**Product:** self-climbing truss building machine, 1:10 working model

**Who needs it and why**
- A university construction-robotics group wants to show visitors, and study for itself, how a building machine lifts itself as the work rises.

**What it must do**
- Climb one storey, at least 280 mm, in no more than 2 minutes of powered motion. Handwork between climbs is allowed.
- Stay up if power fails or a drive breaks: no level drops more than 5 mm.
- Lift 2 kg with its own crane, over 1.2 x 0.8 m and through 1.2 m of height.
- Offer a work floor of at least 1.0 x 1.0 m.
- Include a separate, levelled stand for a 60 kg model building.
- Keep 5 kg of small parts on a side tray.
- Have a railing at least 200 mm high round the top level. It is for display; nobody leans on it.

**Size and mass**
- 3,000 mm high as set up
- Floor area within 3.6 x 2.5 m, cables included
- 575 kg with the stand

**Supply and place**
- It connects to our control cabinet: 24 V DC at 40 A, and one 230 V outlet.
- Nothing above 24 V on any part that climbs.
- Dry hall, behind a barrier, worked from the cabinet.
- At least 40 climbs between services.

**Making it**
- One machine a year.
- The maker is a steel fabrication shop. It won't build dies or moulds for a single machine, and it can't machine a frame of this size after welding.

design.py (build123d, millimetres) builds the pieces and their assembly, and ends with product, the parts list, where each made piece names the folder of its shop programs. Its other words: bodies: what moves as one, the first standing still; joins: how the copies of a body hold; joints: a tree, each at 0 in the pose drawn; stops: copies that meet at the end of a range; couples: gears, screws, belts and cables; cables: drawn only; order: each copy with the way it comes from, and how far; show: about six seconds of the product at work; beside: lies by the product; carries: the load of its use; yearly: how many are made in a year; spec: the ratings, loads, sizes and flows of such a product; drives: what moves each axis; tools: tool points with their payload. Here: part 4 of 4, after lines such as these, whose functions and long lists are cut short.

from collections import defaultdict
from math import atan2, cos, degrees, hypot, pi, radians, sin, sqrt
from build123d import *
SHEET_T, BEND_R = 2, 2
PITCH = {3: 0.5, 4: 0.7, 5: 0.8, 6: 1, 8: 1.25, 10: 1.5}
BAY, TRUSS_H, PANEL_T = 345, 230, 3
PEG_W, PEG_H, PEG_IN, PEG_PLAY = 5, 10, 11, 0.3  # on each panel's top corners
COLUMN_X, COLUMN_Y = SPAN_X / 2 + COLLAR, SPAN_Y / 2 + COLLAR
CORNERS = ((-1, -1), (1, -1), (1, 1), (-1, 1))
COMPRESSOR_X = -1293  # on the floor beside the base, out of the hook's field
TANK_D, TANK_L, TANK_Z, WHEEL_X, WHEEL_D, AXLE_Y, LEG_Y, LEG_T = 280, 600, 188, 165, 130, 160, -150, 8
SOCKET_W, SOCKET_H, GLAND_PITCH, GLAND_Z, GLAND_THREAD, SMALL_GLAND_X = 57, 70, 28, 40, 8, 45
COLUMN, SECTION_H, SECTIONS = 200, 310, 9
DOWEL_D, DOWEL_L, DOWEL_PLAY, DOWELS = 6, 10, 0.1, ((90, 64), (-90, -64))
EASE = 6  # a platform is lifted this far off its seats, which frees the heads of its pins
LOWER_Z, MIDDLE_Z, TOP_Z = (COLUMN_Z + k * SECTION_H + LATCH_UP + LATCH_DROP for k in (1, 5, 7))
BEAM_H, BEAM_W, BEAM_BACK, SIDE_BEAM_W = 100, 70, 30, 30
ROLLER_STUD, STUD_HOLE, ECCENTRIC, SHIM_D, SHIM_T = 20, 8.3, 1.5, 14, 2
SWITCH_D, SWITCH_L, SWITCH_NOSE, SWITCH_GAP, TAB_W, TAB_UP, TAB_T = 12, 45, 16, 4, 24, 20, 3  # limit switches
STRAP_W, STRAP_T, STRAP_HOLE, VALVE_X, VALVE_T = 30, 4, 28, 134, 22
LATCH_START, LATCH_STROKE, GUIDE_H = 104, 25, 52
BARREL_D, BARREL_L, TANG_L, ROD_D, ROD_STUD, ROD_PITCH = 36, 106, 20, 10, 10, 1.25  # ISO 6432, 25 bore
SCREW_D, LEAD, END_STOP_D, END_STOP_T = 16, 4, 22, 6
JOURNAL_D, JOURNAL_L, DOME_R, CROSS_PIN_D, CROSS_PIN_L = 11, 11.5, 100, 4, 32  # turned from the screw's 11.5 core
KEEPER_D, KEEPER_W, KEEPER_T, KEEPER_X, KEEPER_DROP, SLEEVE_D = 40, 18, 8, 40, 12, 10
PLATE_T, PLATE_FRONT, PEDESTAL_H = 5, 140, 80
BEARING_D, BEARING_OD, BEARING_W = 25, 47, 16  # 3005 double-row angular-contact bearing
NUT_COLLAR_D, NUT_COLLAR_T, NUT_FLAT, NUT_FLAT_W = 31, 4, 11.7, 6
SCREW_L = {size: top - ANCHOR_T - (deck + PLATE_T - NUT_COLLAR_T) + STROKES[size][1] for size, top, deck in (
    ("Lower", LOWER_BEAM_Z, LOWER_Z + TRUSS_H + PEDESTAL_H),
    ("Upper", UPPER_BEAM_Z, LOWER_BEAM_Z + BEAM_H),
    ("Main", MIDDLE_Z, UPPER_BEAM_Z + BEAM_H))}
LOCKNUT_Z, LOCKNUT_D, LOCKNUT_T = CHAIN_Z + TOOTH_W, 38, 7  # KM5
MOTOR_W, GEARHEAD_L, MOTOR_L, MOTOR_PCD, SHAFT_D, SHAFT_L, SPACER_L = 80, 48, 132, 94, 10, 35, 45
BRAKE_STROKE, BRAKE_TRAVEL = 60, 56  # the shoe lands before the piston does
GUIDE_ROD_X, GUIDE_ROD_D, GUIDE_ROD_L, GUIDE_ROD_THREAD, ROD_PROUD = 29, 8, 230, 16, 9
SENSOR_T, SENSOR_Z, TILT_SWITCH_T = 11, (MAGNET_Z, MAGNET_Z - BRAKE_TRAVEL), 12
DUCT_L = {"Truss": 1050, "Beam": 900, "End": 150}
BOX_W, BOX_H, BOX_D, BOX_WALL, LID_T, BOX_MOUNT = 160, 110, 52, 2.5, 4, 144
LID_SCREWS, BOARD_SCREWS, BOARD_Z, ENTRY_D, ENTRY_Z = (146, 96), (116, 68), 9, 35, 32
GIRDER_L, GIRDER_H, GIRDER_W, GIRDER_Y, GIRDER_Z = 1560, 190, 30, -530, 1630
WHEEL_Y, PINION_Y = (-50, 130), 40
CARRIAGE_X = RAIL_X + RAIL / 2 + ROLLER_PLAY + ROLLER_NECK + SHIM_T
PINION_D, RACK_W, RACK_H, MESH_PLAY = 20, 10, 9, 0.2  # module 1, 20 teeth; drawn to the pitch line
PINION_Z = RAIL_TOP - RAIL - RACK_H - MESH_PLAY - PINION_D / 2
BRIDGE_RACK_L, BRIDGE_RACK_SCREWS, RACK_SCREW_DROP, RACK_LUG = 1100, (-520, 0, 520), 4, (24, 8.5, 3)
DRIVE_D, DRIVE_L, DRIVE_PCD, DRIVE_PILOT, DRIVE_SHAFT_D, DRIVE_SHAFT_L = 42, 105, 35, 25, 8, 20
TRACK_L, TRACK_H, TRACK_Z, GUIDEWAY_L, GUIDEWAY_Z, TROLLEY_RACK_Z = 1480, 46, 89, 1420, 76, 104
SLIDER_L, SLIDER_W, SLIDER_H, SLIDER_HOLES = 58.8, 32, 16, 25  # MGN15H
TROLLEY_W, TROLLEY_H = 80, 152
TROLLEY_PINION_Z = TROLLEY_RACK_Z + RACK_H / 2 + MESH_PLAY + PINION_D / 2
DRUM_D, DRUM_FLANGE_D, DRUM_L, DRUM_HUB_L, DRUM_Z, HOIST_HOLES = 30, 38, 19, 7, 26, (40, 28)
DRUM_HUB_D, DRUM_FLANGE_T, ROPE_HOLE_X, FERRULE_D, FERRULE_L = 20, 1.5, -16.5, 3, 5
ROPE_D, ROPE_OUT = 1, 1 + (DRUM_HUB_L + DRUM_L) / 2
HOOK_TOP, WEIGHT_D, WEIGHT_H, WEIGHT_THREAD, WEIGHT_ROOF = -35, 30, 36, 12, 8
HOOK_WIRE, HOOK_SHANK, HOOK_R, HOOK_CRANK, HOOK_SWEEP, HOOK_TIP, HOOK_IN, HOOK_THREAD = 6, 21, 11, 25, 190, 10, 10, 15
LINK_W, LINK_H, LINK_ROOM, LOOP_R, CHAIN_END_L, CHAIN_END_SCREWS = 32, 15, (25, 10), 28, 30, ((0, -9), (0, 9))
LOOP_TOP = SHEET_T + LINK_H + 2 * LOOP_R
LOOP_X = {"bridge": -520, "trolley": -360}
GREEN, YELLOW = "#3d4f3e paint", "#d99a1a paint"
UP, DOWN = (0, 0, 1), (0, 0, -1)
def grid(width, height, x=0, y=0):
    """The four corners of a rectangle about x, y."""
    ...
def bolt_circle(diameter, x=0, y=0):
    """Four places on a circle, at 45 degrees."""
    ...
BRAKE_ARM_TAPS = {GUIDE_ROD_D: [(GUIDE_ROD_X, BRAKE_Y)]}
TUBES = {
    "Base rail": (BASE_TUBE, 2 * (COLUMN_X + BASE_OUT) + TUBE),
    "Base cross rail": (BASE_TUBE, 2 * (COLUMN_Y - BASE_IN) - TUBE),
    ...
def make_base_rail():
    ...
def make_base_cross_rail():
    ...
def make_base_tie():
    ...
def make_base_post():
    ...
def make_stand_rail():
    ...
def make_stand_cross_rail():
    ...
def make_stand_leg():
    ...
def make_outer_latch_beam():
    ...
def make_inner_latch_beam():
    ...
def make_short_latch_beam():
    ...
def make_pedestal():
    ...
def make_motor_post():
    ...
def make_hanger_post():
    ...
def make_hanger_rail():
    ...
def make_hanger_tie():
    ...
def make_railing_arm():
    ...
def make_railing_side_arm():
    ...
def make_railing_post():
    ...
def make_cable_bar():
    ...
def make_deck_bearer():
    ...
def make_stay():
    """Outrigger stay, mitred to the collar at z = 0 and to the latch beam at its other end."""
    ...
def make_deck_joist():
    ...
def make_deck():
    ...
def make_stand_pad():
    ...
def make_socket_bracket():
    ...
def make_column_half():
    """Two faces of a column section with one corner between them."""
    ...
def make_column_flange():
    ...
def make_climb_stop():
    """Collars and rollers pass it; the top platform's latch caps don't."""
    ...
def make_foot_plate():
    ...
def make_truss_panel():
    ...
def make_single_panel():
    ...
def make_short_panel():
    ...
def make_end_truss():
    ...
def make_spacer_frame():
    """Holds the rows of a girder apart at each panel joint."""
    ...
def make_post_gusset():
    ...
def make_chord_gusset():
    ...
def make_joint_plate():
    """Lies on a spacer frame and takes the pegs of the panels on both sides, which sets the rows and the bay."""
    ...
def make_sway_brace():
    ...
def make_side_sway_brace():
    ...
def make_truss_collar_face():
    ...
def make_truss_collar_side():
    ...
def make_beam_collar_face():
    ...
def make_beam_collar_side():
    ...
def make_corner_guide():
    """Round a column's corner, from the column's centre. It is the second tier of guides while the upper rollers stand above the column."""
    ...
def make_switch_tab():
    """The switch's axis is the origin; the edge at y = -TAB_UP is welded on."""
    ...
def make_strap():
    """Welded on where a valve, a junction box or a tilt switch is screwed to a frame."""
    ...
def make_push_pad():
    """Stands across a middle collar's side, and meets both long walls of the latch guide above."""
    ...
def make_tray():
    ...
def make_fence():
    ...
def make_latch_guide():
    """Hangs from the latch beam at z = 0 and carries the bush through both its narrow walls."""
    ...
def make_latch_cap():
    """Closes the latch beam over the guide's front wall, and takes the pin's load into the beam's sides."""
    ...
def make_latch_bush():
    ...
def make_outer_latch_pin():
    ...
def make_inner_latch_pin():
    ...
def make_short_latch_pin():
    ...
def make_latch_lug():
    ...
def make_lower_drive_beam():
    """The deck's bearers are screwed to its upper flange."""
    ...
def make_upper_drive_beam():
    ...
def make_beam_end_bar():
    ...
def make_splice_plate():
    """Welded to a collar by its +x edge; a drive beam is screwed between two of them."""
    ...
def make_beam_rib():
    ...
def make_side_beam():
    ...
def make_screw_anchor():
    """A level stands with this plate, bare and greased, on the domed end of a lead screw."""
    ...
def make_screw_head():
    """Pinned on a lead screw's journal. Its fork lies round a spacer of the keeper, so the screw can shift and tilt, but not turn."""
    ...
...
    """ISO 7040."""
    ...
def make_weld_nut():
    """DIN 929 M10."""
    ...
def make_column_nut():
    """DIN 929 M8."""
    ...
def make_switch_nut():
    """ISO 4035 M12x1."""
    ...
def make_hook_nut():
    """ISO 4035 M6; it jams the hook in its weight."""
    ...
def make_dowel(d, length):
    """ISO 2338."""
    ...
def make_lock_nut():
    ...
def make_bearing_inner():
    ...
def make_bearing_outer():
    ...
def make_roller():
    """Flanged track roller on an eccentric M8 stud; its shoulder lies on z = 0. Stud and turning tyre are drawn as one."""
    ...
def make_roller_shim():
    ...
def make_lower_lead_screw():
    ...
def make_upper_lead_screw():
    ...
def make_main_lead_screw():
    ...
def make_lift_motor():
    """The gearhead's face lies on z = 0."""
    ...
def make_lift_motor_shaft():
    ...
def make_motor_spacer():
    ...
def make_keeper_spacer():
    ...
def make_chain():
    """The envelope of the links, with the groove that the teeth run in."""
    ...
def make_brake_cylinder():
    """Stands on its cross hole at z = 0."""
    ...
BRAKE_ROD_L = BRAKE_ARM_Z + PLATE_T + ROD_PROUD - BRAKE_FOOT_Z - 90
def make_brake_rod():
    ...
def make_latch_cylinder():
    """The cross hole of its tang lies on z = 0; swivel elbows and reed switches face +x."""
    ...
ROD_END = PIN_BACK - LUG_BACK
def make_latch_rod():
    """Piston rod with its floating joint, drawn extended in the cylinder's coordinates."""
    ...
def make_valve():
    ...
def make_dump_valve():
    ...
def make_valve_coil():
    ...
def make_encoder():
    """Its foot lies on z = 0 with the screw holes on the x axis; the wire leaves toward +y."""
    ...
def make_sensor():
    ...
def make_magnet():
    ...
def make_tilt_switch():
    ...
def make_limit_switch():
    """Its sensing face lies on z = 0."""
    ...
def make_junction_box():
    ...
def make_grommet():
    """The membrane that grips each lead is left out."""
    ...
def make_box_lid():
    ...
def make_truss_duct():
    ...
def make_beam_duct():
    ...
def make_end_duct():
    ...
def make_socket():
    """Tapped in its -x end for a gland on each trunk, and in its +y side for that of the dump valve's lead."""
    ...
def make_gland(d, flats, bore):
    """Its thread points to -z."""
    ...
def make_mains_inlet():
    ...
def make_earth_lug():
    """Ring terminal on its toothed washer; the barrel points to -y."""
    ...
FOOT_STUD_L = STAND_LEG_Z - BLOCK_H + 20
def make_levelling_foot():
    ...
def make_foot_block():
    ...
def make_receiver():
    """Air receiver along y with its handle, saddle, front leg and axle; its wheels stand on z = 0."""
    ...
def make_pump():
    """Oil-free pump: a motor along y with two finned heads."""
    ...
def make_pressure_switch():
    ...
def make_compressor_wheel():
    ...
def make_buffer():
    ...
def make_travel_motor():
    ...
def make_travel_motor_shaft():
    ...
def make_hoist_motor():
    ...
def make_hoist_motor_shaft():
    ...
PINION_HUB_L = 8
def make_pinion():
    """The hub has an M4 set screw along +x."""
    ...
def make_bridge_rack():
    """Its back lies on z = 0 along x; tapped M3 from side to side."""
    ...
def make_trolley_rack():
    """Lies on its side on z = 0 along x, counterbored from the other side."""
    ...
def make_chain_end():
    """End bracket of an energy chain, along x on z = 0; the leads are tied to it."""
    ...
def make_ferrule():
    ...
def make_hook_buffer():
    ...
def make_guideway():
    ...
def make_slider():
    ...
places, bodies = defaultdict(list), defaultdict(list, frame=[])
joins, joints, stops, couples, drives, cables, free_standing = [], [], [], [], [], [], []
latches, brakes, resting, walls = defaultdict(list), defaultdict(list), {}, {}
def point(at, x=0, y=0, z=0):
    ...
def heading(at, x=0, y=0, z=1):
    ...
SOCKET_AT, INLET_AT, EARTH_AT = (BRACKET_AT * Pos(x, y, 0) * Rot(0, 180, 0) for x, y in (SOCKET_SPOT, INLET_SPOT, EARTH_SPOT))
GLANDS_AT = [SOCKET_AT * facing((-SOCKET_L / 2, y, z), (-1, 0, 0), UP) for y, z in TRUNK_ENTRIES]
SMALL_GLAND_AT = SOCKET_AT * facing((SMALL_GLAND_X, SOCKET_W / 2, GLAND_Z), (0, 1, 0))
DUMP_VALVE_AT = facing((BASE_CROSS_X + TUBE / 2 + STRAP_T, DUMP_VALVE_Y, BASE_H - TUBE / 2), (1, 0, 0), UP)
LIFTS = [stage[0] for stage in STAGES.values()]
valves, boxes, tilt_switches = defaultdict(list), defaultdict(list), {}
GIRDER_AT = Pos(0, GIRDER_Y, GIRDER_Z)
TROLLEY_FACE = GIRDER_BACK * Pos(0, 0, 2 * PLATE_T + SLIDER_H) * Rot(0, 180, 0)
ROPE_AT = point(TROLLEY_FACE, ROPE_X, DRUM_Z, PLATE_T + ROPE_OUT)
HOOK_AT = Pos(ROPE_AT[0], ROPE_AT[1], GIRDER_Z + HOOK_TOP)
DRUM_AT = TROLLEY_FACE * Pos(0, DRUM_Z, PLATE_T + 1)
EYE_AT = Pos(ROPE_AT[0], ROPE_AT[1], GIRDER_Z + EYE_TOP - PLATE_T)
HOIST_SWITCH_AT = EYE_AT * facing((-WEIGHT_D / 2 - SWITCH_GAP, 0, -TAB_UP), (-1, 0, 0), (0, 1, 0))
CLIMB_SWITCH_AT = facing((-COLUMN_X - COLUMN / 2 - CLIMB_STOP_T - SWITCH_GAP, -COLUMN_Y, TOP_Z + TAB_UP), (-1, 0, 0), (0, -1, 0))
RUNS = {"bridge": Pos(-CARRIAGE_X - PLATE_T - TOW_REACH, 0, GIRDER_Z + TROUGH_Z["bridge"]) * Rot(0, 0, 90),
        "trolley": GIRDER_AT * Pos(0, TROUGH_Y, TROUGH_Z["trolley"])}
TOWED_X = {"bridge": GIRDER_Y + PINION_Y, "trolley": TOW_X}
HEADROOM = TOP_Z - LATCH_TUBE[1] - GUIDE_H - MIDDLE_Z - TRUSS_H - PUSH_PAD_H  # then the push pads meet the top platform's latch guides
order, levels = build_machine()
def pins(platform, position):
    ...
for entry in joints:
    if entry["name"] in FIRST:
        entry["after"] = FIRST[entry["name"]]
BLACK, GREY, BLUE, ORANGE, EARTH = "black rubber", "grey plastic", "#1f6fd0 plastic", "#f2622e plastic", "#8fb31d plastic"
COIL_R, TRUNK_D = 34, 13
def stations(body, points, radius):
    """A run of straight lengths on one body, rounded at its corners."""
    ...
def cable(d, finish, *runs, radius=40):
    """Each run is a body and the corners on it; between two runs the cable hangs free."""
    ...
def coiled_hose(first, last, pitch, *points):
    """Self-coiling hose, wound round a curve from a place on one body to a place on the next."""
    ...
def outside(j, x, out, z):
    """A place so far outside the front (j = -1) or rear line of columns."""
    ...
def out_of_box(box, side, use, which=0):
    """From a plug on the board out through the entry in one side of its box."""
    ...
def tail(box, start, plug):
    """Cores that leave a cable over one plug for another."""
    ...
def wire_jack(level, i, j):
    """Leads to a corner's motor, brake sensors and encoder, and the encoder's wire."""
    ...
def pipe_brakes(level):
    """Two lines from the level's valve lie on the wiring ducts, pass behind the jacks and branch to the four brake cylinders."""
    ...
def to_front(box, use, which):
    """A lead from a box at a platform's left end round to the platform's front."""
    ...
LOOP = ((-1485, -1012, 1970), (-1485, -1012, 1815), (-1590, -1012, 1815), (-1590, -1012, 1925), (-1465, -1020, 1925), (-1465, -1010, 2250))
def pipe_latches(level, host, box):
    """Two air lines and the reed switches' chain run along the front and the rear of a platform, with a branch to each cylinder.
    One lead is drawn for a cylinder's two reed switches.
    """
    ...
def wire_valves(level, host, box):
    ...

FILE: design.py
def wire_trunks(lower, lower_beam, upper_beam, middle):
    """A trunk hangs from each level down the left side to the socket on the base; a link, plugged into the first board, carries it on to the second."""
    def rise(k):
        """The four lie together in a bight on the floor, which pays out as the machine climbs."""
        x = 16 * k - 24
        across, up = (TRUNK_D + 1) * (k % 2), (TRUNK_D + 1) * (k // 2)
        return (point(GLANDS_AT[k], z=-3 * GLAND_THREAD), point(GLANDS_AT[k], z=110), (-1450, -840 - across, 7 + up),
                (across - 1720, -900 - across, 7 + up), (across - 1720, across - 1080, 7 + up), (-1330, across - 1060, 7 + up),
                (across - 1175, -990, 130 + up), (x - 1210, -1020, 300))

    def trunk(level, k, hanging, side, *way):
        cable(TRUNK_D, BLACK, ("frame", *rise(k), *hanging), (level.body, *way, *out_of_box(boxes[level.body][0], side, "supply")[::-1]), radius=80)

    def link(level, first_side, second_side, *way):
        first, second = boxes[level.body]
        cable(10, BLACK, (level.body, *out_of_box(first, first_side, "supply", 1), *way, *out_of_box(second, second_side, "supply")[::-1]))
        for which in (0, 1):
            cable(5, GREY, (level.body, *tail(first, ("supply", which), ("onward", which))))

    trunk(lower, 1, [], -1, (-1330, -1020, 520), (-1490, -930, 630))
    link(lower, 1, 1, *[outside(j, -1210, -90, 820) for j in (-1, 1)])
    for k, level in enumerate((upper_beam, lower_beam)):
        z, x = level.z + BEAM_H + 12, 35 * k - 1250
        trunk(level, 2 + k, [(x - 50, -1040, 560)], -1, (x, -1030, level.z - 200), (x + 30, -1050, z), outside(-1, -860, 205, z), outside(-1, -230, PLATE_FRONT + 30, z))
        behind, half_up = -BEAM_BACK - 8, level.z + BEAM_H / 2
        front, rear = ((outside(j, 150, 80, level.z - 20), outside(j, 190, behind - 10, level.z - 20), outside(j, 240, behind, half_up), outside(j, 790, behind, half_up),
                        outside(j, 820, -140, half_up), outside(j, COLUMN_X - SIDE_BEAM_W / 2 - 6, -160, half_up)) for j in (-1, 1))
        link(level, 1, -1, *front, *rear[::-1])
    trunk(middle, 0, [(-1320, -1040, 560)], 1, (-1405, -1030, 1250), (-1410, -1030, 1600), (-1520, -960, 1800), (-1510, -720, middle.z + 170))
    link(middle, -1, 1)
    for body, box in ((body, box) for body, pair in boxes.items() for box in pair):
        for plug in (("trunk", 0), ("command", -1), ("command", 1), ("release", 0)):
            cable(3, GREY, (body, *tail(box, ("supply", 0), plug)))


def through_chain(body, lane):
    """The corners of a lead in an energy chain: from the fixed end round the bend, and out through the moving end."""
    run, low, high, bend = RUNS[body], SHEET_T + LINK_H / 2, LOOP_TOP - LINK_H / 2, LOOP_X[body] - LOOP_R
    fixed = [point(run, x, lane, z) for x, z in ((CHAIN_END_L + 25, low), (bend, low), (bend, high), (LOOP_X[body] + 2, high))]
    return fixed, [point(run, TOWED_X[body] + x, lane, high) for x in (-CHAIN_END_L / 2, CHAIN_END_L + 10)]


def wire_crane(middle):
    """The leads run along the cable bar, through the bridge's energy chain, along the girder's back and through the trolley's chain.

    Each chain is long enough for its whole travel."""
    top, motor_x = middle.z + TRUSS_H + PEG_H + 4, CARRIAGE_X + PLATE_T + DRIVE_L
    for host, body in ((middle.body, "bridge"), ("bridge", "trolley")):
        (_, *bend), (end, _) = through_chain(body, 0)
        start = point(RUNS[body], CHAIN_END_L / 2, 0, SHEET_T + LINK_H / 2)
        cables.append({"d": LINK_H, "finish": "black plastic", "through": [*stations(host, [start, *bend], LOOP_R), [body, end, heading(RUNS[body], 1, 0, 0)]]})

    def on_girder(*corners):
        return [point(GIRDER_AT, *corner) for corner in corners]

    def on_trolley(*corners):
        return [point(TROLLEY_FACE, *corner) for corner in corners]

    def lead(d, box, use, which, lane, end, trolley_lane=None):
        out = out_of_box(boxes[middle.body][box], -1, use, which)
        (fixed, towed), back_z = through_chain("bridge", lane), TROLLEY_H - 6 + lane
        x, y, z = towed[-1]
        runs = [(middle.body, *out, (out[-1][0], out[-1][1] + 5, top + 15), (-COLUMN_X - BAY, lane, top), (x - 60, lane, top), (*fixed[0][:2], top), *fixed)]
        way = [*towed, (-motor_x - 60, y, z), *on_girder((-motor_x - 60, y - GIRDER_Y, back_z), (-motor_x - 60, 3, back_z))]
        if trolley_lane is not None:
            fixed, towed = through_chain("trolley", trolley_lane)
            turn_x, (_, y, z) = GIRDER_L / 2 - 5, fixed[0]
            runs += [("bridge", *way, *on_girder((turn_x, 3, back_z), (turn_x, y - GIRDER_Y, back_z)), (turn_x, y, z), *fixed[1:]), ("trolley", *towed, *end)]
        elif which > 0:
            runs.append(("bridge", *way, *on_girder((motor_x + 40, 3, back_z)), *end))
        else:
            runs.append(("bridge", *way[:3], *end))
        cable(d, BLACK, *runs, radius=LOOP_R)
        if use == "motor":
            cable(3, GREY, (middle.body, *tail(boxes[middle.body][box], (use, which), ("encoder", which))))

    for i, lane in ((-1, 10), (1, 4.6)):
        lead(5, 0, "motor", i, lane, on_girder((i * (motor_x + 50), PINION_Y, PINION_Z), (i * motor_x, PINION_Y, PINION_Z)))
    lead(5, 1, "motor", -1, -0.8, on_trolley((70, 95, -DRIVE_L - 40), (0, TROLLEY_PINION_Z, -DRIVE_L - 40), (0, TROLLEY_PINION_Z, -DRIVE_L)), 7)
    lead(5, 1, "motor", 1, -6.2, on_trolley((70, 72, -20), (10, 72, -20), (10, DRUM_Z + 20, -20)), 0)
    lead(3, 1, "on", 1, -10.6, [*on_trolley((66, 56, -8), (-55, 56, -8), (-55, -20, -8)), *[point(HOIST_SWITCH_AT, z=SWITCH_L + out) for out in (30, 0)]], -7)
    for i, sensor in tilt_switches.items():
        lead, (x, y, z) = out_of_box(boxes[middle.body][0], 1, "on", i), point(sensor, STRAP_HOLE / 2, 0, TILT_SWITCH_T)
        cable(3, BLACK, (middle.body, *lead, (lead[-1][0], -660, top), (x, -660, top), (x, -660, z + 20), (x, y - 30, z + 20), (x, y - 30, z), (x, y, z)), radius=12)


def lay_hoses_and_cables(lower, lower_beam, upper_beam, middle, top):
    for level in (lower, lower_beam, upper_beam):
        pipe_brakes(level)
        for i, j in CORNERS:
            wire_jack(level, i, j)
    for level in (lower, lower_beam, upper_beam, middle, top):
        host, box = (middle, 1) if level is top else (level, 0)
        wire_valves(level, host, box)
        if level.kind == "Truss":
            pipe_latches(level, host, box)
    wire_trunks(lower, lower_beam, upper_beam, middle)
    wire_crane(middle)
    cable(3, BLACK, (middle.body, *to_front(boxes[middle.body][1], "on", -1), *[Vector(corner) - (0, 5, 0) for corner in LOOP]),
          (top.body, (-1452, -1000, TOP_Z - 60), (-1452, -960, TOP_Z + TAB_UP), (-1452, -COLUMN_Y, TOP_Z + TAB_UP), point(CLIMB_SWITCH_AT, z=SWITCH_L)))
    # The rope, from ferrule to ferrule; without its turns on the drum
    cable(ROPE_D, "steel", ("drum", *[point(DRUM_AT, ROPE_HOLE_X, 0, DRUM_HUB_L + z) for z in (-FERRULE_L, DRUM_FLANGE_T + ROPE_D)]))
    cable(ROPE_D, "steel", ("trolley", ROPE_AT, point(EYE_AT)))
    cables.append({"d": ROPE_D, "finish": "steel", "through": [["trolley", point(EYE_AT), DOWN], ["hook", point(HOOK_AT, z=-WEIGHT_ROOF - FERRULE_L), DOWN]]})

    switch = Vector(COMPRESSOR_X, -150, TANK_Z + 183)
    cable(3, EARTH, ("frame", point(INLET_AT, 0, 21, 2), point(EARTH_AT, 0, -15, 2)))
    cable(9, BLACK, ("frame", point(INLET_AT, 0, 21, 16), point(INLET_AT, 0, 200, 16), (-1140, -640, 310), (-1150, -560, 10), (-1455, -400, 10),
                      (-1455, -190, 60), (-1455, switch.Y, switch.Z), switch - (65, 0, 0)), radius=70)

    # The coiled hose climbs from tee to tee, and a short tube feeds each valve from its tee
    tees = {}
    for body, on_level in valves.items():
        tees[body] = point(on_level[0], -55, 0, 75)
        for valve in on_level:
            cable(6, BLUE, (body, tees[body], point(valve, -60, 0, 60), point(valve, -60, 0, VALVE_T / 2), point(valve, -28, 0, VALVE_T / 2)))
    start = (290, -600, 262)
    inlet, outlet = ([point(DUMP_VALVE_AT, side * out, 0, VALVE_T / 2) for out in (28, 82)] for side in (-1, 1))
    cable(8, GREY, ("frame", switch + (65, 0, 0), (-1115, switch.Y, switch.Z), (-1115, -450, 150), (-1115, -686, 150), (200, -686, 150),
                    (inlet[1][0], -620, inlet[1][2]), *inlet[::-1]))
    cable(8, ORANGE, ("frame", *outlet, (345, -600, 262), start))
    cable(4, BLACK, ("frame", *[point(SMALL_GLAND_AT, z=z) for z in (-3 * GLAND_THREAD, 70)], (-1120, -950, 120), (-1000, -945, 90), (-930, -820, 75), (-600, -815, 5),
                      (200, -800, 5), (400, -770, 100), (400, -650, 110), *[point(DUMP_VALVE_AT, 0, 70, z) for z in (100, 2 * VALVE_T - 1)]))
    coiled_hose("frame", lower.body, 54, start, (0, -660, 248), (-300, -760, 268), (-630, -900, 330), (-860, -985, 460), (-1040, -1010, 620), tees[lower.body])
    coiled_hose(lower.body, lower_beam.body, 50, tees[lower.body], (-1150, -1000, 980), tees[lower_beam.body])
    coiled_hose(lower_beam.body, upper_beam.body, 64, tees[lower_beam.body], (-1150, -1000, 1380), tees[upper_beam.body])
    coiled_hose(upper_beam.body, middle.body, 62, tees[upper_beam.body], (-1320, -990, 1740), (-1450, -1020, 1900), tees[middle.body])
    coiled_hose(middle.body, top.body, 74, tees[middle.body], (-1465, -1005, 2250), (-1430, -1020, 2400), (-1370, -1025, 2510), tees[top.body])


lay_hoses_and_cables(*levels)


def copies(piece, shape):
    return [at * shape for at in places[piece]]


if __name__ == "__main__":
    assembly = Compound(children=[
        *copies("Base rail", make_base_rail()),  # Base rail
        *copies("Base cross rail", make_base_cross_rail()),  # Base cross rail
        *copies("Base tie", make_base_tie()),  # Base tie
        *copies("Base post", make_base_post()),  # Base post
        *copies("Foot plate", make_foot_plate()),  # Foot plate
        *copies("Socket bracket", make_socket_bracket()),  # Socket bracket
        *copies("Socket", make_socket()),  # Socket
        *copies("Screw M5x16", make_cap_screw(5, 16)),  # Screw M5x16
        *copies("Nyloc nut M5", make_nyloc_nut(5)),  # Nyloc nut M5
        *copies("Trunk gland", make_gland(20, 24, TRUNK_D)),  # Trunk gland
        *copies("Small gland", make_gland(12, 15, 4)),  # Small gland
        *copies("Dump valve", make_dump_valve()),  # Dump valve
        *copies("Dump valve coil", make_valve_coil()),  # Dump valve coil
        *copies("Mains inlet", make_mains_inlet()),  # Mains inlet
        *copies("Screw M3x8", make_cap_screw(3, 8)),  # Screw M3x8
        *copies("Earth lug", make_earth_lug()),  # Earth lug
        *copies("Pan screw M4x6", make_pan_screw(4, 6)),  # Pan screw M4x6
        *copies("Compressor wheel", make_compressor_wheel()),  # Compressor wheel
        *copies("Receiver", make_receiver()),  # Receiver
        *copies("Pump", make_pump()),  # Pump
        *copies("Pressure switch", make_pressure_switch()),  # Pressure switch
        *copies("Stand rail", make_stand_rail()),  # Stand rail
        *copies("Stand cross rail", make_stand_cross_rail()),  # Stand cross rail
        *copies("Stand leg", make_stand_leg()),  # Stand leg
        *copies("Stand pad", make_stand_pad()),  # Stand pad
        *copies("Weld nut", make_weld_nut()),  # Weld nut
        *copies("Levelling foot", make_levelling_foot()),  # Levelling foot
        *copies("Nut M10", make_nut(10)),  # Nut M10
        *copies("Foot block", make_foot_block()),  # Foot block
        *copies("Column flange", make_column_flange()),  # Column flange
        *copies("Column half", make_column_half()),  # Column half
        *copies("Column nut", make_column_nut()),  # Column nut
        *copies("Column dowel", make_dowel(DOWEL_D, DOWEL_L)),  # Column dowel
        *copies("Button screw M8x12", make_button_screw(12)),  # Button screw M8x12
        *copies("Button screw M8x16", make_button_screw(16)),  # Button screw M8x16
        *copies("Nyloc nut M8", make_nyloc_nut(8)),  # Nyloc nut M8
        *copies("Truss collar face", make_truss_collar_face()),  # Truss collar face
        *copies("Truss collar side", make_truss_collar_side()),  # Truss collar side
        *copies("Spacer frame", make_spacer_frame()),  # Spacer frame
        *copies("Truss panel", make_truss_panel()),  # Truss panel
        *copies("Joint plate", make_joint_plate()),  # Joint plate
        *copies("Sway brace", make_sway_brace()),  # Sway brace
        *copies("Side sway brace", make_side_sway_brace()),  # Side sway brace
        *copies("Outer latch beam", make_outer_latch_beam()),  # Outer latch beam
        *copies("Latch cap", make_latch_cap()),  # Latch cap
        *copies("Latch guide", make_latch_guide()),  # Latch guide
        *copies("Latch lug", make_latch_lug()),  # Latch lug
        *copies("Inner latch beam", make_inner_latch_beam()),  # Inner latch beam
        *copies("Stop pad", make_stop_pad()),  # Stop pad
        *copies("Stay", make_stay()),  # Stay
        *copies("Strap", make_strap()),  # Strap
        *copies("Pedestal", make_pedestal()),  # Pedestal
        *copies("Motor post", make_motor_post()),  # Motor post
        *copies("Brake strap", make_brake_strap()),  # Brake strap
        *copies("Drive plate", make_drive_plate()),  # Drive plate
        *copies("Rod guide", make_rod_guide()),  # Rod guide
        *copies("Roller", make_roller()),  # Roller
        *copies("Roller shim", make_roller_shim()),  # Roller shim
        *copies("Nyloc nut M6", make_nyloc_nut(6)),  # Nyloc nut M6
        *copies("Latch bush", make_latch_bush()),  # Latch bush
        *copies("Junction box", make_junction_box()),  # Junction box
        *copies("Pan screw M3x6", make_pan_screw(3, 6)),  # Pan screw M3x6
        *copies("Driver board", make_driver_board()),  # Driver board
        *copies("Grommet", make_grommet()),  # Grommet
        *copies("Box lid", make_box_lid()),  # Box lid
        *copies("Pan screw M4x12", make_pan_screw(4, 12)),  # Pan screw M4x12
        *copies("Lift nut", make_lift_nut()),  # Lift nut
        *copies("Bearing inner", make_bearing_inner()),  # Bearing inner
        *copies("Bearing outer", make_bearing_outer()),  # Bearing outer
        *copies("Bearing housing", make_bearing_housing()),  # Bearing housing
        *copies("Nut sprocket", make_nut_sprocket()),  # Nut sprocket
        *copies("Lock nut", make_lock_nut()),  # Lock nut
        *copies("Set screw", make_set_screw()),  # Set screw
        *copies("Lower lead screw", make_lower_lead_screw()),  # Lower lead screw
        *copies("End stop", make_end_stop()),  # End stop
        *copies("Countersunk screw", make_countersunk_screw(12)),  # Countersunk screw
        *copies("Screw M4x10", make_cap_screw(4, 10)),  # Screw M4x10
        *copies("Lift motor", make_lift_motor()),  # Lift motor
        *copies("Lift motor shaft", make_lift_motor_shaft()),  # Lift motor shaft
        *copies("Motor sprocket", make_motor_sprocket()),  # Motor sprocket
        *copies("Motor spacer", make_motor_spacer()),  # Motor spacer
        *copies("Screw M5x60", make_cap_screw(5, 60)),  # Screw M5x60
        *copies("Sensor bracket", make_sensor_bracket()),  # Sensor bracket
        *copies("Sensor", make_sensor()),  # Sensor
        *copies("Screw M4x16", make_cap_screw(4, 16)),  # Screw M4x16
        *copies("Chain", make_chain()),  # Chain
        *copies("Brake cylinder", make_brake_cylinder()),  # Brake cylinder
        *copies("Brake rod", make_brake_rod()),  # Brake rod
        *copies("Screw M5x25", make_cap_screw(5, 25)),  # Screw M5x25
        *copies("Brake arm", make_brake_arm()),  # Brake arm
        *copies("Brake shoe", make_brake_shoe()),  # Brake shoe
        *copies("Magnet", make_magnet()),  # Magnet
        *copies("Guide rod", make_guide_rod()),  # Guide rod
        *copies("Nut M8", make_nut(8)),  # Nut M8
        *copies("Keeper", make_keeper()),  # Keeper
        *copies("Screw head", make_screw_head()),  # Screw head
        *copies("Cross pin", make_dowel(CROSS_PIN_D, CROSS_PIN_L)),  # Cross pin
        *copies("Keeper spacer", make_keeper_spacer()),  # Keeper spacer
        *copies("Encoder", make_encoder()),  # Encoder
        *copies("Screw M4x8", make_cap_screw(4, 8)),  # Screw M4x8
        *copies("Valve coil", make_valve_coil()),  # Valve coil
        *copies("Valve", make_valve()),  # Valve
        *copies("Screw M3x25", make_cap_screw(3, 25)),  # Screw M3x25
        *copies("Truss duct", make_truss_duct()),  # Truss duct
        *copies("Outer latch pin", make_outer_latch_pin()),  # Outer latch pin
        *copies("Latch cylinder", make_latch_cylinder()),  # Latch cylinder
        *copies("Latch rod", make_latch_rod()),  # Latch rod
        *copies("Screw M8x30", make_cap_screw(8, 30)),  # Screw M8x30
        *copies("Inner latch pin", make_inner_latch_pin()),  # Inner latch pin
        *copies("Beam collar face", make_beam_collar_face()),  # Beam collar face
        *copies("Beam collar side", make_beam_collar_side()),  # Beam collar side
        *copies("Lower drive beam", make_lower_drive_beam()),  # Lower drive beam
        *copies("Side beam", make_side_beam()),  # Side beam
        *copies("Beam end bar", make_beam_end_bar()),  # Beam end bar
        *copies("Splice plate", make_splice_plate()),  # Splice plate
        *copies("Screw M5x8", make_cap_screw(5, 8)),  # Screw M5x8
        *copies("Beam rib", make_beam_rib()),  # Beam rib
        *copies("Screw anchor", make_screw_anchor()),  # Screw anchor
        *copies("Deck bearer", make_deck_bearer()),  # Deck bearer
        *copies("Screw M5x30", make_cap_screw(5, 30)),  # Screw M5x30
        *copies("Deck joist", make_deck_joist()),  # Deck joist
        *copies("End duct", make_end_duct()),  # End duct
        *copies("Beam duct", make_beam_duct()),  # Beam duct
        *copies("Screw M4x25", make_cap_screw(4, 25)),  # Screw M4x25
        *copies("Nut M4", make_nut(4)),  # Nut M4
        *copies("Upper lead screw", make_upper_lead_screw()),  # Upper lead screw
        *copies("Deck", make_deck()),  # Deck
        *copies("Tapping screw 4.2x16", make_tapping_screw(4.2, 16)),  # Tapping screw 4.2x16
        *copies("Upper drive beam", make_upper_drive_beam()),  # Upper drive beam
        *copies("Main lead screw", make_main_lead_screw()),  # Main lead screw
        *copies("Single panel", make_single_panel()),  # Single panel
        *copies("Post gusset", make_post_gusset()),  # Post gusset
        *copies("Chord gusset", make_chord_gusset()),  # Chord gusset
        *copies("Short latch beam", make_short_latch_beam()),  # Short latch beam
        *copies("Push pad", make_push_pad()),  # Push pad
        *copies("Cable bar", make_cable_bar()),  # Cable bar
        *copies("End truss", make_end_truss()),  # End truss
        *copies("Hanger post", make_hanger_post()),  # Hanger post
        *copies("Hanger tie", make_hanger_tie()),  # Hanger tie
        *copies("Hanger rail", make_hanger_rail()),  # Hanger rail
        *copies("Tray", make_tray()),  # Tray
        *copies("Crane rail", make_crane_rail()),  # Crane rail
        *copies("Buffer stop", make_buffer_stop()),  # Buffer stop
        *copies("Rack lug", make_rack_lug()),  # Rack lug
        *copies("Trough lug", make_trough_lug()),  # Trough lug
        *copies("Chain trough", make_chain_trough()),  # Chain trough
        *copies("Crane board", make_crane_board()),  # Crane board
        *copies("Fence", make_fence()),  # Fence
        *copies("Tilt switch", make_tilt_switch()),  # Tilt switch
        *copies("Screw M3x16", make_cap_screw(3, 16)),  # Screw M3x16
        *copies("Girder", make_girder()),  # Girder
        *copies("Girder rib", make_girder_rib()),  # Girder rib
        *copies("End carriage", make_end_carriage()),  # End carriage
        *copies("Track bar", make_track_bar()),  # Track bar
        *copies("Trolley stop", make_buffer_stop()),  # Trolley stop
        *copies("Buffer", make_buffer()),  # Buffer
        *copies("Centre plate", make_centre_plate()),  # Centre plate
        *copies("Trolley rack", make_trolley_rack()),  # Trolley rack
        *copies("Guideway", make_guideway()),  # Guideway
        *copies("Slider", make_slider()),  # Slider
        *copies("Screw M3x10", make_cap_screw(3, 10)),  # Screw M3x10
        *copies("Trolley plate", make_trolley_plate()),  # Trolley plate
        *copies("Rope eye", make_rope_eye()),  # Rope eye
        *copies("Hoist switch tab", make_switch_tab()),  # Hoist switch tab
        *copies("Limit switch", make_limit_switch()),  # Limit switch
        *copies("Switch nut", make_switch_nut()),  # Switch nut
        *copies("Travel motor", make_travel_motor()),  # Travel motor
        *copies("Travel motor shaft", make_travel_motor_shaft()),  # Travel motor shaft
        *copies("Pinion", make_pinion()),  # Pinion
        *copies("Hoist motor", make_hoist_motor()),  # Hoist motor
        *copies("Hoist motor shaft", make_hoist_motor_shaft()),  # Hoist motor shaft
        *copies("Drum", make_drum()),  # Drum
        *copies("Ferrule", make_ferrule()),  # Ferrule
        *copies("Trough arm", make_trough_arm()),  # Trough arm
        *copies("Trolley trough", make_trolley_trough()),  # Trolley trough
        *copies("Chain end", make_chain_end()),  # Chain end
        *copies("Tapping screw 2.9x6.5", make_tapping_screw(2.9, 6.5)),  # Tapping screw 2.9x6.5
        *copies("Tow arm", make_tow_arm()),  # Tow arm
        *copies("Bridge rack", make_bridge_rack()),  # Bridge rack
        *copies("Screw M3x12", make_cap_screw(3, 12)),  # Screw M3x12
        *copies("Hook weight", make_hook_weight()),  # Hook weight
        *copies("Hook buffer", make_hook_buffer()),  # Hook buffer
        *copies("Hook", make_hook()),  # Hook
        *copies("Hook nut", make_hook_nut()),  # Hook nut
        *copies("Short latch pin", make_short_latch_pin()),  # Short latch pin
        *copies("Railing arm", make_railing_arm()),  # Railing arm
        *copies("Short panel", make_short_panel()),  # Short panel
        *copies("Railing side arm", make_railing_side_arm()),  # Railing side arm
        *copies("Railing post", make_railing_post()),  # Railing post
        *copies("Corner guide", make_corner_guide()),  # Corner guide
        *copies("Switch tab", make_switch_tab()),  # Switch tab
        *copies("Climb stop", make_climb_stop()),  # Climb stop
        *copies("Countersunk screw M6x20", make_countersunk_screw(20)),  # Countersunk screw M6x20
    ])


def raised(lower, middle, top):
    """The axes when the three platforms stand so far above their first seats; the stages share a lift equally."""
    share = max(middle - lower, 0) / len(LIFTS)
    return dict.fromkeys(LIFTS, share) | {"lower beam lift": middle - lower - 2 * share, "climb": lower, "top climb": top}


def made(material, finish, *names, **words):
    return {name: {"folder": name.lower().replace(" ", "_"), "material": material, "finish": finish, **words} for name in names}


def bought(name, finish, grams, *threads, material="steel"):
    return {"bought": name, "finish": finish, "material": material, "grams": grams, "threads": list(threads)}


def thread(male, d, z_from, z_to, x=0, y=0, pitch=None):
    return {"male": male, "d": d, "pitch": pitch or PITCH[d], "from": [x, y, z_from], "to": [x, y, z_to]}


def entry_thread(d, gland_at):
    at = SOCKET_AT.inverse() * gland_at
    return {"male": False, "d": d, "pitch": 1.5, "from": point(at), "to": point(at, z=-GLAND_THREAD - 2)}


def tapped(d, z_from, z_to, spots):
    return [thread(False, d, z_from, z_to, x, y) for x, y in spots]


CAP_SCREWS = ((3, 8), (3, 10), (3, 12), (3, 16), (3, 25), (4, 8), (4, 10), (4, 16), (4, 25), (5, 8), (5, 16), (5, 25), (5, 30), (5, 60), (8, 30))
PAN_SCREWS = ((3, 6), (4, 6), (4, 12))
STEEL = "mild steel S235"
COMPRESSOR = "oil-free air compressor 230 V 550 W, 30 l, with thermal cut-out, pressure switch, safety valve, filter regulator and shut-off valve"
LIFT_MOTOR = "DC gear motor 80 mm frame 24 V 25 W, helical gearhead 40:1, 75 rpm, 2.7 N m, with spring-applied brake 24 V 5 W 0.1 N m"
TRAVEL_MOTOR = "planetary gear motor 42 mm 24 V 6 W with encoder, 48 rpm, 0.5 N m"
HOIST_MOTOR = "self-locking worm gear motor, 58 x 40 frame, 24 V 8 W with encoder, 12 rpm, 2 N m"
BEARING = "double-row angular-contact ball bearing 3005-2RS, 25 x 47 x 16"
LATCH_CYLINDER = "air cylinder ISO 6432 25 x 25, double-acting, with floating joint, elbow throttles and two plain reed switches"
BRAKE_CYLINDER = "air cylinder 16 x 60, double-acting with a retracting spring of 15 to 30 N, long rod"
VALVE = "5/2 double-solenoid valve 24 V 3 W, G1/4, with silencers, plugs with suppressor diodes"
DUMP_VALVE = "3/2 soft-start and dump valve 24 V 3 W, G1/4, vents without power, with silencer and plug"
ENCLOSURE = "ABS junction box 160 x 110 x 56 with lid and brass inserts"
RACK_SET = "rack and pinion set, module 1, 20 teeth, rack cut and drilled to order"
GUIDEWAY = f"linear ball guide MGN15H, {GUIDEWAY_L} long"

product = {
    "name": "Self-climbing truss building machine, 1:10 working model",
    "yearly": 1,
    "pieces": {
        **made(STEEL, GREEN, *TUBES, "Stay", "Deck joist", "Stand pad", "Socket bracket", "Foot plate", "Column half", "Column flange",
               "Truss panel", "Single panel", "Short panel", "End truss", "Spacer frame", "Truss collar face", "Truss collar side",
               "Beam collar face", "Beam collar side", "Strap", "Brake strap", "Push pad", "Tray", "Fence", "Latch guide", "Latch lug", "Lower drive beam",
               "Upper drive beam", "Side beam", "Beam rib", "Screw anchor", "Drive plate", "Rod guide", "Crane rail", "Buffer stop",
               "Joint plate", "Sway brace", "Side sway brace", "Post gusset", "Chord gusset", "Latch cap", "Beam end bar", "Splice plate", "Corner guide",
               "Switch tab", "Climb stop", "Rack lug", "Trough lug", "Chain trough", "Brake shoe", "Stop pad"),
        **made(STEEL, YELLOW, "Girder", "Girder rib", "End carriage", "Track bar", "Trolley plate", "Rope eye", "Trough arm", "Tow arm", "Trolley trough"),
        **made(STEEL, YELLOW, "Hoist switch tab", folder="switch_tab"),
        **made(STEEL, YELLOW, "Trolley stop", folder="buffer_stop"),
        **made(STEEL, GREEN, "Brake arm", threads=tapped(GUIDE_ROD_D, 0, PLATE_T, BRAKE_ARM_TAPS[GUIDE_ROD_D])),

        **made("steel C45", "blackened steel", "Guide rod", threads=[thread(True, GUIDE_ROD_D, 0, -GUIDE_ROD_THREAD)]),
        **made(STEEL, "blackened steel", "End stop", "Screw head", "Keeper"),
        **made(STEEL, "zinc steel", "Hook", threads=[thread(True, HOOK_WIRE, 0, -HOOK_THREAD)]),
        **made(STEEL, "zinc steel", "Hook weight", threads=[thread(False, HOOK_WIRE, -WEIGHT_H, WEIGHT_THREAD - WEIGHT_H)]),
        **made("steel C45", "blackened steel", "Outer latch pin", "Inner latch pin", "Short latch pin", "Nut sprocket", "Motor sprocket"),
        **made("phosphor bronze", "bronze", "Latch bush"),
        **made("phosphor bronze", "bronze", "Lift nut", threads=[thread(False, SCREW_D, -NUT_COLLAR_T, NUT_TOP, pitch=LEAD), thread(True, BEARING_D, LOCKNUT_Z, NUT_TOP, pitch=1.5)]),
        **made("aluminium 6061-T6", "aluminium", "Bearing housing", "Drum"),
        **made("aluminium 5052-H32", "aluminium", "Sensor bracket", "Centre plate"),
        **made("plywood", "maple", "Deck"),
        **made("FR4", "green plastic", "Driver board", "Crane board"),
        **{f"Screw M{d}x{length}": {"bought": f"ISO4762 M{d}x{length}"} for d, length in CAP_SCREWS},
        **{f"Pan screw M{d}x{length}": {"bought": f"ISO7045 M{d}x{length}"} for d, length in PAN_SCREWS},
        **{f"Tapping screw {size}": {"bought": f"TAPPING {size}"} for size in ("2.9x6.5", "4.2x16")},
        "Countersunk screw": {"bought": "ISO10642 M6x12"},
        "Countersunk screw M6x20": {"bought": "ISO10642 M6x20"},
        **{f"Button screw M8x{length}": {"bought": f"ISO7380 M8x{length}"} for length in (12, 16)},
        "Column dowel": {"bought": f"ISO2338 {DOWEL_D}x{DOWEL_L}"},
        "Cross pin": {"bought": f"ISO2338 {CROSS_PIN_D}x{CROSS_PIN_L}"},
        "Switch nut": {"bought": "ISO4035 M12x1"},
        "Hook nut": {"bought": "ISO4035 M6"},
        "Set screw": {"bought": "ISO4026 M4x6"},
        **{f"Nut M{d}": {"bought": f"ISO4032 M{d}"} for d in (4, 8, 10)},
        **{f"Nyloc nut M{d}": {"bought": f"ISO7040 M{d}"} for d in (5, 6, 8)},
        "Weld nut": bought("hexagon weld nut DIN 929 M10, plain steel", GREEN, 10, thread(False, 10, 0, 8)),
        "Column nut": bought("hexagon weld nut DIN 929 M8, plain steel", GREEN, 5, thread(False, 8, 0, 6.5)),
        "Magnet": {"bought": "MAGNET 6x3"},
        "Lock nut": bought("shaft lock nut KM5, M25x1.5", "steel", 28, thread(False, BEARING_D, 0, LOCKNUT_T, pitch=1.5)),
        "Bearing inner": bought(BEARING, "steel", 45),
        "Bearing outer": bought(BEARING, "steel", 65),
        "Roller": bought("flanged track roller 22 mm, sealed, on an eccentric M8 stud with a hexagon socket", "steel", 80, thread(True, 8, 0, -ROLLER_STUD)),
        "Roller shim": bought("pack of shim washers DIN 988 8 x 14, 2 thick as a rule, 0 to 4 to suit", "steel", 2),
        **{f"{size} lead screw": bought(f"rolled lead screw Tr16x4 x {length} with ends machined to order, greased", "blackened steel", round(1.25 * length),
                                       thread(True, SCREW_D, -JOURNAL_L, -length, pitch=LEAD), thread(False, 6, -length, 14 - length))
           for size, length in SCREW_L.items()},
        "Lift motor": bought(LIFT_MOTOR, "#3f5568 paint", 1900, *tapped(5, 0, -14, bolt_circle(MOTOR_PCD))),
        "Lift motor shaft": bought(LIFT_MOTOR, "steel", 35),
        "Motor spacer": bought("steel spacer sleeve 10 x 5.3 x 45", "zinc steel", 20),
        "Keeper spacer": bought(f"steel spacer sleeve 10 x 5.3 x {KEEPER_DROP}", "zinc steel", 5),
        "Chain": bought("roller chain 04C, 86 links with its connecting link", "blackened steel", 80),
        "Brake cylinder": bought(BRAKE_CYLINDER, "aluminium", 85, material="aluminium"),
        "Brake rod": bought(BRAKE_CYLINDER, "chrome", 30, thread(True, 6, BRAKE_ROD_L - PLATE_T - ROD_PROUD, BRAKE_ROD_L)),
        "Latch cylinder": bought(LATCH_CYLINDER, "aluminium", 220, material="aluminium"),
        "Latch rod": bought(LATCH_CYLINDER, "chrome", 130, thread(True, 10, ROD_END, ROD_END + ROD_STUD, pitch=ROD_PITCH)),
        "Valve": bought(VALVE, "aluminium", 160, material="aluminium"),
        "Valve coil": bought(VALVE, "black plastic", 80),
        "Dump valve": bought(DUMP_VALVE, "aluminium", 160, material="aluminium"),
        "Dump valve coil": bought(DUMP_VALVE, "black plastic", 80),
        "Encoder": bought("absolute draw-wire encoder 1000 mm, 24 V, RS-485", "dark grey paint", 220, material="aluminium"),
        "Sensor": bought("flat magnetic proximity sensor 24 V PNP, 3 mT", "#c0281e plastic", 12, material="PBT"),
        "Tilt switch": bought("two-axis inclination switch 24 V PNP, 0.02 degree resolution, zeroed in place and set to 0.1 degree", "#c0281e plastic", 14, material="PBT"),
        "Limit switch": bought("inductive proximity switch M12x1, 24 V PNP, normally closed, 6 mm range", "chrome", 25,
                               thread(True, SWITCH_D, 0, SWITCH_L, pitch=1), material="brass"),
        "Junction box": bought(ENCLOSURE, "#c9ccc4 plastic", 130, *tapped(3, BOARD_Z, BOARD_Z - 6.5, grid(*BOARD_SCREWS)),
                               *tapped(4, BOX_D, BOX_D - 12, grid(*LID_SCREWS)), material="ABS"),
        "Grommet": bought("multi-cable grommet with strain relief for a 35 mm hole", "black rubber", 5, material="rubber"),
        "Box lid": bought(ENCLOSURE, "#c9ccc4 plastic", 60, material="ABS"),
        **{f"{size} duct": bought(f"self-adhesive slotted wiring duct 25 x 25 x {length}", "#c4c8c8 plastic", round(0.17 * length), material="PVC")
           for size, length in DUCT_L.items()},
        "Socket": bought("heavy-duty connector, 8 poles 16 A and 168 signal poles, in a high size 24B surface housing with entries tapped to order", "grey paint", 550,
                         *[entry_thread(20, at) for at in GLANDS_AT], entry_thread(12, SMALL_GLAND_AT), material="aluminium"),
        "Trunk gland": bought("cable gland M20x1.5 for 10 to 14 mm, with strain relief", "black plastic", 12, thread(True, 20, 0, -GLAND_THREAD, pitch=1.5), material="PA6"),
        "Small gland": bought("cable gland M12x1.5 for 3 to 6 mm, with strain relief", "black plastic", 4, thread(True, 12, 0, -GLAND_THREAD, pitch=1.5), material="PA6"),
        "Mains inlet": bought("connector in a size 3A surface housing with cable gland, 230 V 10 A, 2 poles and earth", "grey paint", 70, material="aluminium"),
        "Earth lug": bought("ring terminal M4 with toothed washer", "zinc steel", 2, material="copper"),
        "Levelling foot": bought("levelling foot M10, 56 across", "zinc steel", 200, thread(True, 10, 34, FOOT_STUD_L)),
        "Foot block": bought("rubber block 90 x 90 x 75", "black rubber", 700, material="rubber"),
        "Receiver": bought(COMPRESSOR, "#cfc5a5 paint", 13000),
        "Pump": bought(COMPRESSOR, "aluminium", 8500, material="aluminium"),
        "Pressure switch": bought(COMPRESSOR, "black plastic", 700),
        "Compressor wheel": bought(COMPRESSOR, "black plastic", 400, material="PP"),
        "Buffer": bought("rubber buffer 15 x 15 with M4 stud", "black rubber", 6, thread(True, 4, 0, -4)),
        "Travel motor": bought(TRAVEL_MOTOR, "steel", 480, *tapped(4, 0, -8, bolt_circle(DRIVE_PCD))),
        "Travel motor shaft": bought(TRAVEL_MOTOR, "steel", 15),
        "Hoist motor": bought(HOIST_MOTOR, "zinc steel", 360, *tapped(4, 0, -8, grid(*HOIST_HOLES))),
        "Hoist motor shaft": bought(HOIST_MOTOR, "steel", 15),
        "Ferrule": bought("copper stop sleeve, crimped on the 1 mm wire rope", "copper", 0.3, material="copper"),
        "Hook buffer": bought("rubber washer 18 x 3 x 4", "black rubber", 1, material="rubber"),
        "Chain end": bought("end bracket with tie comb, sold with its energy chain: 25 x 10 inside, R28, 620 long on the bridge and 820 on the trolley",
                            "black plastic", 6, material="PA6"),
        "Pinion": bought(RACK_SET, "blackened steel", 28, {"male": False, "d": 4, "pitch": PITCH[4], "from": [8.5, 0, PINION_HUB_L / 2], "to": [3, 0, PINION_HUB_L / 2]}),
        "Bridge rack": bought(RACK_SET, "blackened steel", 700, *[{"male": False, "d": 3, "pitch": PITCH[3], "from": [x, -RACK_W / 2, RACK_SCREW_DROP],
                                                                  "to": [x, RACK_W / 2, RACK_SCREW_DROP]} for x in BRIDGE_RACK_SCREWS]),
        "Trolley rack": bought(RACK_SET, "blackened steel", 990),
        "Guideway": bought(GUIDEWAY, "steel", 1500),
        "Slider": bought(GUIDEWAY, "steel", 90, *tapped(3, SLIDER_H, SLIDER_H - 6, grid(SLIDER_HOLES, SLIDER_HOLES))),
    },
    "bodies": bodies,
    "joins": joins,
    "joints": joints,
    "stops": stops,
    "couples": couples,
    "drives": drives,
    "tools": [{"on": "Hook-1", "at": point(HOOK_AT, z=HOOK_IN - WEIGHT_H - HOOK_SHANK - 3.5 * HOOK_R), "payload_kg": 2}],
    # Supply rails; the cabinet, the stop button and the gate switch, which is bought and goes on the barrier, are left out:
    #   24 V for the drives, 40 A, from the cabinet through its safety relay, which the two-channel stop button or the barrier's gate switch, in series, opens, to the socket on the base.
    #     Four trunks (2 x 2.5 mm2 on a 16 A fuse, and 40 signal cores) feed two boards each, in and onward by XT60 plugs (30 A, to 4 mm2).
    #     A driver board has an 8 A fuse and two DRV8871 bridges limited to 3.2 A; a crane board 2.5 A and 1 A. The levels carry nothing above 24 V.
    #     The controller's outputs (0.5 A, short-circuit proof) for all brakes and valves are fed behind the same relay.
    #     Each bridge takes forward and reverse from two 24 V push-pull PWM outputs, by the trunk; dividers on the board bring them down to 4.3 V.
    #   24 V for the sensors, 2 A, from ahead of the relay, by a trunk core and a 0.5 A fuse on each board: they still report after a stop.
    #   230 V, 2.5 A, from the cabinet's 6 A breaker and 30 mA residual-current breaker to the mains inlet. Its earth goes to
    #     the base by a screw of its own, and with the lead to the compressor's pressure switch.
    #   Air, 0.5 MPa: from the compressor's regulator through the dump valve (0.13 A, on the drives' rail by its own lead) and the coiled hose to the six
    #     valves. A stop or a power cut vents every cylinder: the pins halt without force, and the shoes drop on their lock nuts.
    # Lift motors (12, 1.6 A): a bridge of the board on their side of the level, by a four-core 7 mm lead.
    # Their brakes (12, 0.2 A): one controller output a board, by the trunk, the board's release and brake plugs and the same lead; on without power.
    # Bridge, trolley and hoist motors with their encoders (4, 0.5 A, 1 A at peak torque): the two crane boards, by six-core leads in the energy chains.
    #   Bridge and trolley find their zero by creeping against a buffer, the hoist at its limit switch; a motor whose encoder stands still is switched off.
    # Draw-wire encoders (12), brake sensors (24), tilt and limit switches (2 each), reed switches (three chains): board plugs, then the trunk to the controller's inputs.
    #   The jacks stop at the climb's limit switch, at 0.1 degree of tilt, or with a stage's corners 2 apart; the collars would bind at 0.19 degree.
    # Latch and brake valves (6, two coils of 0.13 A): controller outputs, by the trunk and the board's valve plugs; they keep their state without power.
    "cables": cables,
    "order": order,
    "show": [
        {"move": {"bridge": 600, "trolley": 670}, "seconds": 0.7},
        {"move": {"hoist": 4800}, "seconds": 0.6},
        {"move": {"hoist": 0}, "seconds": 0.6},
        {"move": {"trolley": -300, "hoist": 650}, "seconds": 0.6},
        {"move": {"bridge": 0, "trolley": 0, "hoist": 0} | raised(0, EASE, 0), "seconds": 0.5},
        {"move": pins("middle", LATCH_STROKE), "seconds": 0.25},
        {"move": raised(0, HEADROOM, 0), "seconds": 0.7},
        {"move": raised(0, HEADROOM + EASE, EASE), "seconds": 0.1},
        {"move": pins("top", LATCH_STROKE), "seconds": 0.25},
        {"move": raised(0, HEADROOM + SECTION_H + EASE, SECTION_H + EASE), "seconds": 0.8},
        {"move": pins("top", 0), "seconds": 0.25},
        {"move": raised(0, HEADROOM + SECTION_H, SECTION_H), "seconds": 0.1},
        {"move": raised(0, SECTION_H + EASE, SECTION_H), "seconds": 0.6},
        {"move": pins("middle", 0), "seconds": 0.25},
        {"move": raised(EASE, SECTION_H, SECTION_H), "seconds": 0.1},
        {"move": pins("lower", LATCH_STROKE), "seconds": 0.25},
        {"move": raised(SECTION_H + EASE, SECTION_H, SECTION_H), "seconds": 0.8},
        {"move": pins("lower", 0), "seconds": 0.25},
        {"move": raised(SECTION_H, SECTION_H, SECTION_H), "seconds": 0.1},
        {"move": {name: BRAKE_TRAVEL for names in brakes.values() for name in names}, "seconds": 0.4},
    ],
    "beside": free_standing,
    "carries": [{"on": ["Hook-1"], "newtons": 20},
                {"on": [copy for copy in bodies["middle platform"] if copy.startswith("Push pad")], "newtons": 1000}],  # the top platform
    "spec": {"grams": 575000, "size": [None, None, 3000], "volts": 24},  # the compressor alone runs on 230 V
}
